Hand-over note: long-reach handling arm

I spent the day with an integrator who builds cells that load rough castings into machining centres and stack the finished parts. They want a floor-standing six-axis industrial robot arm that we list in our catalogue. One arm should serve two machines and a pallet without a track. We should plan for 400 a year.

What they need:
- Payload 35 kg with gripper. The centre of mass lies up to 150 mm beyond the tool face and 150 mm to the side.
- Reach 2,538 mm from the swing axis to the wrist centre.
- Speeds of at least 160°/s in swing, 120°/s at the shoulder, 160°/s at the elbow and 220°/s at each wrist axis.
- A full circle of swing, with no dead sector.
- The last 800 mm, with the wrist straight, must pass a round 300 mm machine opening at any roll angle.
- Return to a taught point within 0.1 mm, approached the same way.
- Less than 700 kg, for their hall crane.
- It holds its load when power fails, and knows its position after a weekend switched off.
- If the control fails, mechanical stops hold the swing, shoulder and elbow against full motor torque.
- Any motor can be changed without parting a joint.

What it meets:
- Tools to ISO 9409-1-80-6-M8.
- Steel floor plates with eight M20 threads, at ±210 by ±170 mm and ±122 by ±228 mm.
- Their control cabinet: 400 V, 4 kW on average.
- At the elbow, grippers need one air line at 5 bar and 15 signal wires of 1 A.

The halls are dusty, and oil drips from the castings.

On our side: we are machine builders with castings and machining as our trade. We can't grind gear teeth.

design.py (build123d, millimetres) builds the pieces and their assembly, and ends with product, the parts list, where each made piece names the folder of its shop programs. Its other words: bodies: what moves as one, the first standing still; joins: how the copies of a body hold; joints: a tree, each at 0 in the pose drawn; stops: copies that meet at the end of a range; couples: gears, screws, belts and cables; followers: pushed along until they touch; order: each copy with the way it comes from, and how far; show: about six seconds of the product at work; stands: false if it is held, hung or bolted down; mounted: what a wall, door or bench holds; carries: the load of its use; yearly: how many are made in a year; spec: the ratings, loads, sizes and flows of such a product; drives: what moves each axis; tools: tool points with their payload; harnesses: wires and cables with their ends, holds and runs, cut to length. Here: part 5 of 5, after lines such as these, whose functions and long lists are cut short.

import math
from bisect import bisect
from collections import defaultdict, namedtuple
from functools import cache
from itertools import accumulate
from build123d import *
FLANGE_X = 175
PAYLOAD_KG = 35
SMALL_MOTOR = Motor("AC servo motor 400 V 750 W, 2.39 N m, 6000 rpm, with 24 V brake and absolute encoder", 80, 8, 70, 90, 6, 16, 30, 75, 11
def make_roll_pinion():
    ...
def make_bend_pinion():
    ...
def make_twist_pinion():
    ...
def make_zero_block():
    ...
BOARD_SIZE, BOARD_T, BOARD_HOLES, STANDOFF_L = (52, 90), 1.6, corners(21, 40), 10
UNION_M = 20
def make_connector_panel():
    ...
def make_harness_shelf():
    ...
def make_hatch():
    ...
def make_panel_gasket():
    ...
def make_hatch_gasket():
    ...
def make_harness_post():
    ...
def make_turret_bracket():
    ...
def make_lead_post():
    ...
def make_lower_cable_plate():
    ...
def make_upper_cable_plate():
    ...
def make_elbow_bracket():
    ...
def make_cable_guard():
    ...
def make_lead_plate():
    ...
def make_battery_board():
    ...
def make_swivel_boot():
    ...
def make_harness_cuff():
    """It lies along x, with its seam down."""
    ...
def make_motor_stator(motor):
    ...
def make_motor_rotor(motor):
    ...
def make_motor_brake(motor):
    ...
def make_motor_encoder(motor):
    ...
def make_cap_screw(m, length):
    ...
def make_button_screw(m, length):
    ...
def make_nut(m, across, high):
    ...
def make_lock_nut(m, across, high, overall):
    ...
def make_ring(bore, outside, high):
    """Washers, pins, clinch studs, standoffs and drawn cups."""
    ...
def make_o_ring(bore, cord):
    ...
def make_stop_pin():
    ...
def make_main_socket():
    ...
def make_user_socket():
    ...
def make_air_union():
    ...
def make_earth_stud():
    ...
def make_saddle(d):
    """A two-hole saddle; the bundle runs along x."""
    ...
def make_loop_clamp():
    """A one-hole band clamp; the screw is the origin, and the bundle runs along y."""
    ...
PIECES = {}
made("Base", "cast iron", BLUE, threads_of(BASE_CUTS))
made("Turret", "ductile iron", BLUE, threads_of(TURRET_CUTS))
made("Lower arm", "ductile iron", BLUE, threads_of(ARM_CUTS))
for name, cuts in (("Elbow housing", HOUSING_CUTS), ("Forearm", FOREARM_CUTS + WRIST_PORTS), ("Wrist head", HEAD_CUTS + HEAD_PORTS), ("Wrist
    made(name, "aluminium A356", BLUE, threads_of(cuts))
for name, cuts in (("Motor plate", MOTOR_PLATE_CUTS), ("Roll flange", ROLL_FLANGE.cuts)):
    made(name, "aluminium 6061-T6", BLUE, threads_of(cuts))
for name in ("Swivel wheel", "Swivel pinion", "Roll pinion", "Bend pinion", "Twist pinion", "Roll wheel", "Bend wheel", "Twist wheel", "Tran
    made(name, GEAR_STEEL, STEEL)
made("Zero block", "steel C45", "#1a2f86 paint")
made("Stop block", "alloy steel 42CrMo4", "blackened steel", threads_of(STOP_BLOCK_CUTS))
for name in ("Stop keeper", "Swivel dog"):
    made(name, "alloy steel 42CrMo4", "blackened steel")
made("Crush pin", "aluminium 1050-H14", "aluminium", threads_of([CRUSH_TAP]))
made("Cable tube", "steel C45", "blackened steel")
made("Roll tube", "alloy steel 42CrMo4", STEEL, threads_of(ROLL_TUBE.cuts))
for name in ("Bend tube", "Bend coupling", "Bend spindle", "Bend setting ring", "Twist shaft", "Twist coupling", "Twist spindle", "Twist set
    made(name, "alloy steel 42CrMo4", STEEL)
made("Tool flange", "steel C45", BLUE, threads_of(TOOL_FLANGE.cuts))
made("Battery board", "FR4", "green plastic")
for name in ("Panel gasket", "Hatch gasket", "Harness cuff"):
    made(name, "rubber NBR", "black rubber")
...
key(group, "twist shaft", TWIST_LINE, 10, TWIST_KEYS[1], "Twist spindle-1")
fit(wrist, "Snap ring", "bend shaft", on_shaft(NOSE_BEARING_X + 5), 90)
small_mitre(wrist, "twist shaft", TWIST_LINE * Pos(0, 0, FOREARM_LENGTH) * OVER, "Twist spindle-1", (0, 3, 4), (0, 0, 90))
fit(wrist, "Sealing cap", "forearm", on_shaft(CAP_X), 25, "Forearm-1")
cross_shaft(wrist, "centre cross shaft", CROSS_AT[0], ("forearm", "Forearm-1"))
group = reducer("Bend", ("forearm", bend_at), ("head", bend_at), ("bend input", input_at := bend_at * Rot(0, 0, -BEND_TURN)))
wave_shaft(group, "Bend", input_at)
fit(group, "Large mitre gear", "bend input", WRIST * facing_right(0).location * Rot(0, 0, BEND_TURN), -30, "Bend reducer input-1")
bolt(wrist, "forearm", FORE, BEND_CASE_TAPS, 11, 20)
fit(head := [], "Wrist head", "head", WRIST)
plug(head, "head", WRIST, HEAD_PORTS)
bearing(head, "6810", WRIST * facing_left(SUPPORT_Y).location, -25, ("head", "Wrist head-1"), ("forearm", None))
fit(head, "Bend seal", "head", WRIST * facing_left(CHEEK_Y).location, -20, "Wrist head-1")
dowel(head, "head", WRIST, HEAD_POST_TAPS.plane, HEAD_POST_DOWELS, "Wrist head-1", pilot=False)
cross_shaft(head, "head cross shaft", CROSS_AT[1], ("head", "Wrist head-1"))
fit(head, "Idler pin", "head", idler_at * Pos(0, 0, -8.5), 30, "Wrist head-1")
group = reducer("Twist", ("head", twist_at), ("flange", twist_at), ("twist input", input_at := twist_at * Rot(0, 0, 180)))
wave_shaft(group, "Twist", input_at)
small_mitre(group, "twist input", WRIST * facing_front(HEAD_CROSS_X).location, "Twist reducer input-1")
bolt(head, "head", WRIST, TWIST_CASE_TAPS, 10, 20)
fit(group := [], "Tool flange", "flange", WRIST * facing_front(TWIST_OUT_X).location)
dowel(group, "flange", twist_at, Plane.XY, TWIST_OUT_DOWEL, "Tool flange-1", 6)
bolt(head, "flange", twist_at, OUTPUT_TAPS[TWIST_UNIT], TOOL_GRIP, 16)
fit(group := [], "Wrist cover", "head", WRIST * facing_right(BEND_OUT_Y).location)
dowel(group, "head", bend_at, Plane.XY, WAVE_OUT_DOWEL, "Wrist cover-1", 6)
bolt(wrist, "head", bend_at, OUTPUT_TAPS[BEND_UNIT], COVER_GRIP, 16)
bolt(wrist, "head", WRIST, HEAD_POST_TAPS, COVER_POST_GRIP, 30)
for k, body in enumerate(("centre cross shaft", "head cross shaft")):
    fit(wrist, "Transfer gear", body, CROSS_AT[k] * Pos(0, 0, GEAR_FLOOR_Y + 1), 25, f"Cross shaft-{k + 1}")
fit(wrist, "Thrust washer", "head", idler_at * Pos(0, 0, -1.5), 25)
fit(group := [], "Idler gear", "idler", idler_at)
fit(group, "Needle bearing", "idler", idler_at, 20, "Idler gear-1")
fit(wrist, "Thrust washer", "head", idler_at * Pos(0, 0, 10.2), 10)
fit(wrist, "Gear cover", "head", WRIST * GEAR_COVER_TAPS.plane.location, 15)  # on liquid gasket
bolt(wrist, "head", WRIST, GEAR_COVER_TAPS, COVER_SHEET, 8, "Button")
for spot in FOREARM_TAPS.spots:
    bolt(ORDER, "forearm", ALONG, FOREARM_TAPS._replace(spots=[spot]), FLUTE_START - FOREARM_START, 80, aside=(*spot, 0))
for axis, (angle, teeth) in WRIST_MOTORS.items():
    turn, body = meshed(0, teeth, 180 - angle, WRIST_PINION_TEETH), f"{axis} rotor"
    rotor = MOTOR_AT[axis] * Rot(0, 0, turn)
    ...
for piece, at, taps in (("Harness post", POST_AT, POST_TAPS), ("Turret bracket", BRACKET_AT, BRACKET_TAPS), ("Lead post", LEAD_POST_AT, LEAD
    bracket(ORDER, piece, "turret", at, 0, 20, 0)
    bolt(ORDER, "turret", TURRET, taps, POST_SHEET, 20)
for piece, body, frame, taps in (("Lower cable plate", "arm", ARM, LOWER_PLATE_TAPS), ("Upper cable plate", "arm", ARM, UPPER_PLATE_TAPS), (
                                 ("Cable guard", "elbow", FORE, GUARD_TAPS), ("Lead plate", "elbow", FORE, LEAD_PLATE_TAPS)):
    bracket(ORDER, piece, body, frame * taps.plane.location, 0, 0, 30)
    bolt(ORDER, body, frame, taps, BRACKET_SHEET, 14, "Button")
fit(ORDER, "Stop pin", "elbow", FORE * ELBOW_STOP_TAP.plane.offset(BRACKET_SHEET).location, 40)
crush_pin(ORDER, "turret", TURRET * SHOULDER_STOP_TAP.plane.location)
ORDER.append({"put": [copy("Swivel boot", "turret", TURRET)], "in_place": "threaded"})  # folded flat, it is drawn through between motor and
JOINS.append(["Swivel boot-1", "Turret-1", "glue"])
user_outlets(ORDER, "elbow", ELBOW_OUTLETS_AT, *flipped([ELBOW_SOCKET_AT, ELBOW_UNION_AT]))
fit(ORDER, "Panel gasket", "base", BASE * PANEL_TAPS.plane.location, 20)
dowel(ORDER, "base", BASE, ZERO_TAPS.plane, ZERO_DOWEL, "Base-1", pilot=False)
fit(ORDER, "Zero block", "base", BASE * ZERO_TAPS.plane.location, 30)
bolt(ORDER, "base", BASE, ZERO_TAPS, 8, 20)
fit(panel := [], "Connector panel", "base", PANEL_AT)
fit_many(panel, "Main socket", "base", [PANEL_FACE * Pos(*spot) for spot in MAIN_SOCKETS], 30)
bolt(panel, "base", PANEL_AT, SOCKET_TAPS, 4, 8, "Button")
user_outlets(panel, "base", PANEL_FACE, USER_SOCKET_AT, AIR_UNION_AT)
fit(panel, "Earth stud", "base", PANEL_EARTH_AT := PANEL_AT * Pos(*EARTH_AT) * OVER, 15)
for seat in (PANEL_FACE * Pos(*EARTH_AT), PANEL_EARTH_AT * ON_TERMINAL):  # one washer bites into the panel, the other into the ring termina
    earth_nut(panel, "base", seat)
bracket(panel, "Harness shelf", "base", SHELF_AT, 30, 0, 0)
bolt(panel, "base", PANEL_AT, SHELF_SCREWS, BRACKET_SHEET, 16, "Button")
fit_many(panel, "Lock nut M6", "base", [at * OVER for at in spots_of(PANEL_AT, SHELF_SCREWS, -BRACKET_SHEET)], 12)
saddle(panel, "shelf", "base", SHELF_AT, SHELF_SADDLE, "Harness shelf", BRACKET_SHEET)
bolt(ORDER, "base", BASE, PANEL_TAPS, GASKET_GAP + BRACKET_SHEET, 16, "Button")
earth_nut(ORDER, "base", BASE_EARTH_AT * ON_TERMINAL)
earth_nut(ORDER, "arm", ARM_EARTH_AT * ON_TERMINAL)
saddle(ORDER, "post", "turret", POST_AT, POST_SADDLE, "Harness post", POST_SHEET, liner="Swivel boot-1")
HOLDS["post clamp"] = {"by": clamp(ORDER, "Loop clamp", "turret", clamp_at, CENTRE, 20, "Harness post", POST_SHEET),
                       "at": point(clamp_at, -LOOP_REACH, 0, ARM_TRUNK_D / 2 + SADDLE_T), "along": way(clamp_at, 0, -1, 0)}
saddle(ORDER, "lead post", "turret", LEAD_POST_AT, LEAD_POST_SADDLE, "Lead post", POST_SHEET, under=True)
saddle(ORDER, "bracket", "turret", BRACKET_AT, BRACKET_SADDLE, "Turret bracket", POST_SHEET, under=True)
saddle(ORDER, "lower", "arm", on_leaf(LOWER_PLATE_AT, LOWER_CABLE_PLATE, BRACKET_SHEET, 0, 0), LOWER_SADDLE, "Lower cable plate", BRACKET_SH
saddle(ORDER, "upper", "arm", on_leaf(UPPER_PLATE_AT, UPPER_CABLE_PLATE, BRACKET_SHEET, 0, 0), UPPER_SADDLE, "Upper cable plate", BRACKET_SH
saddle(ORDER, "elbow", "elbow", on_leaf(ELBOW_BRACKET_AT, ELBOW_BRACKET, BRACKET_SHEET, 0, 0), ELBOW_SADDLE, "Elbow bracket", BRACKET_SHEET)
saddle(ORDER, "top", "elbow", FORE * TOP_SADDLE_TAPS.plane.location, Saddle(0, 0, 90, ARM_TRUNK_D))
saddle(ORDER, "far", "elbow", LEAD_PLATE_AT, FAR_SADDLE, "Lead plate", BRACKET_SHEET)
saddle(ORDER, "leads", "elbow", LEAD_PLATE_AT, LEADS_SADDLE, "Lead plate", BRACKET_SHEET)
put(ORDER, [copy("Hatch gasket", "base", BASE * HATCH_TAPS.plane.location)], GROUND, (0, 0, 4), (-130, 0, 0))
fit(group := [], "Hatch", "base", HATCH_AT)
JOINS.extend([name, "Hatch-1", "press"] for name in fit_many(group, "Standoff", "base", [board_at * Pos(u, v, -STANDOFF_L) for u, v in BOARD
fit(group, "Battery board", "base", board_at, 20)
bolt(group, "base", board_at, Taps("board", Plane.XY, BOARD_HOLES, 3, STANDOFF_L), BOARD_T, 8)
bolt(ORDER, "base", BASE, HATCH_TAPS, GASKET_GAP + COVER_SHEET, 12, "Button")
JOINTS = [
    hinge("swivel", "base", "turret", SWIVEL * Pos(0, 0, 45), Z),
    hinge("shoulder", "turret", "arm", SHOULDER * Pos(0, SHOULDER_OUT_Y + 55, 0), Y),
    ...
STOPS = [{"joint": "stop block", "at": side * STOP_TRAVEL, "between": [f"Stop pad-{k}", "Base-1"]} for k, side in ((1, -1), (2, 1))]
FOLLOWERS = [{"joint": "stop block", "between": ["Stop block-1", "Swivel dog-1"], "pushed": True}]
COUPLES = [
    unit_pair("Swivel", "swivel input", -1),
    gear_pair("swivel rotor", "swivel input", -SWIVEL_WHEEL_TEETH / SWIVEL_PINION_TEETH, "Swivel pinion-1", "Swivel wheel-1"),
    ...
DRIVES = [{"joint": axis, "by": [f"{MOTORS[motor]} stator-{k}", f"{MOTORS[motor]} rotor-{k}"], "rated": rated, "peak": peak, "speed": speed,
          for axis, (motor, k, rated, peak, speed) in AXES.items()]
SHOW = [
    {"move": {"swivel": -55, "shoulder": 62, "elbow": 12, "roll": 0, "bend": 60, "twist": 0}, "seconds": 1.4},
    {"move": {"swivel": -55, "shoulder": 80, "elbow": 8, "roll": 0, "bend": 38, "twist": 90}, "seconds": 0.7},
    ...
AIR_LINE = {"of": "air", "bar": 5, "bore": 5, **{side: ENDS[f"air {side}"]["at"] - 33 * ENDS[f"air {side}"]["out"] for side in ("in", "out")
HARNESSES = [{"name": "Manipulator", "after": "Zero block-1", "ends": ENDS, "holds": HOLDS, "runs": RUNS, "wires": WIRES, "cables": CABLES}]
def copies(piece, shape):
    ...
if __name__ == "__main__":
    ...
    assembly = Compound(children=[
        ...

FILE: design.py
        *copies("Small motor stator", make_motor_stator(SMALL_MOTOR)),  # Small motor stator
        *copies("Small motor brake", make_motor_brake(SMALL_MOTOR)),  # Small motor brake
        *copies("Small motor encoder", make_motor_encoder(SMALL_MOTOR)),  # Small motor encoder
        *copies("Small motor rotor", make_motor_rotor(SMALL_MOTOR)),  # Small motor rotor
        *copies("O ring 72x2", make_o_ring(72, 2)),  # O ring 72x2
        *copies("Roll pinion", make_roll_pinion()),  # Roll pinion
        *copies("Small end washer", make_ring(5.3, 20, 2)),  # Small end washer
        *copies("Cap screw M5x12", make_cap_screw(5, 12)),  # Cap screw M5x12
        *copies("Cap screw M6x20", make_cap_screw(6, 20)),  # Cap screw M6x20
        *copies("Bend pinion", make_bend_pinion()),  # Bend pinion
        *copies("Twist pinion", make_twist_pinion()),  # Twist pinion
        *copies("Harness post", make_harness_post()),  # Harness post
        *copies("Turret bracket", make_turret_bracket()),  # Turret bracket
        *copies("Lead post", make_lead_post()),  # Lead post
        *copies("Lower cable plate", make_lower_cable_plate()),  # Lower cable plate
        *copies("Button screw M8x14", make_button_screw(8, 14)),  # Button screw M8x14
        *copies("Upper cable plate", make_upper_cable_plate()),  # Upper cable plate
        *copies("Elbow bracket", make_elbow_bracket()),  # Elbow bracket
        *copies("Button screw M6x14", make_button_screw(6, 14)),  # Button screw M6x14
        *copies("Cable guard", make_cable_guard()),  # Cable guard
        *copies("Lead plate", make_lead_plate()),  # Lead plate
        *copies("Stop pin", make_stop_pin()),  # Stop pin
        *copies("User socket", make_user_socket()),  # User socket
        *copies("Cap screw M3x8", make_cap_screw(3, 8)),  # Cap screw M3x8
        *copies("Air union", make_air_union()),  # Air union
        *copies("Union nut", make_nut(UNION_M, 24, 4)),  # Union nut
        *copies("Zero block", make_zero_block()),  # Zero block
        *copies("Connector panel", make_connector_panel()),  # Connector panel
        *copies("Main socket", make_main_socket()),  # Main socket
        *copies("Earth stud", make_earth_stud()),  # Earth stud
        *copies("Lock washer", make_ring(6.4, 11, 0.7)),  # Lock washer
        *copies("Nut M6", make_nut(6, 10, 5.2)),  # Nut M6
        *copies("Harness shelf", make_harness_shelf()),  # Harness shelf
        *copies("Button screw M6x16", make_button_screw(6, 16)),  # Button screw M6x16
        *copies("Lock nut M6", make_lock_nut(6, 10, 5.2, 7)),  # Lock nut M6
        *copies("Saddle 32", make_saddle(32)),  # Saddle 32
        *copies("Saddle 37", make_saddle(37)),  # Saddle 37
        *copies("Stud M5x14", make_ring(0, 5, 14)),  # Stud M5x14
        *copies("Lock nut M5", make_lock_nut(5, 8, 4.7, 6.2)),  # Lock nut M5
        *copies("Stud M5x16", make_ring(0, 5, 16)),  # Stud M5x16
        *copies("Loop clamp", make_loop_clamp()),  # Loop clamp
        *copies("Saddle 15", make_saddle(15)),  # Saddle 15
        *copies("Saddle 38", make_saddle(38)),  # Saddle 38
        *copies("Saddle 42", make_saddle(42)),  # Saddle 42
        *copies("Harness cuff", make_harness_cuff()),  # Harness cuff
        *copies("Swivel boot", make_swivel_boot()),  # Swivel boot
        *copies("Panel gasket", make_panel_gasket()),  # Panel gasket
        *copies("Hatch gasket", make_hatch_gasket()),  # Hatch gasket
        *copies("Button screw M5x12", make_button_screw(5, 12)),  # Button screw M5x12
        *copies("Saddle 21", make_saddle(21)),  # Saddle 21
        *copies("Hatch", make_hatch()),  # Hatch
        *copies("Standoff", make_ring(3, 4.2, STANDOFF_L)),  # Standoff
        *copies("Battery board", make_battery_board()),  # Battery board
    ])

product = {
    "name": "Six-axis industrial robot, 35 kg, 2538 mm reach",
    "yearly": 400,
    "pieces": PIECES,
    "bodies": dict(BODIES),
    "joins": JOINS,
    "joints": JOINTS,
    "couples": COUPLES,
    "stops": STOPS,
    "followers": FOLLOWERS,
    "drives": DRIVES,
    "tools": [{"on": "Tool flange-1", "at": point(WRIST, FLANGE_X, 0, 0), "payload_kg": PAYLOAD_KG}],
    "carries": [{"on": ["Tool flange-1"], "newtons": round(9.81 * PAYLOAD_KG)}],
    "harnesses": HARNESSES,
    "order": ORDER,
    "show": SHOW,
    "stands": False,
    "mounted": ["Base-1", *ANCHOR_BOLTS],
    "spec": {"grams": 600000, "volts": 400, "watts": 4000, "flows": [AIR_LINE], "mates": [["Tool flange-1", "PCD 80"]]},
}
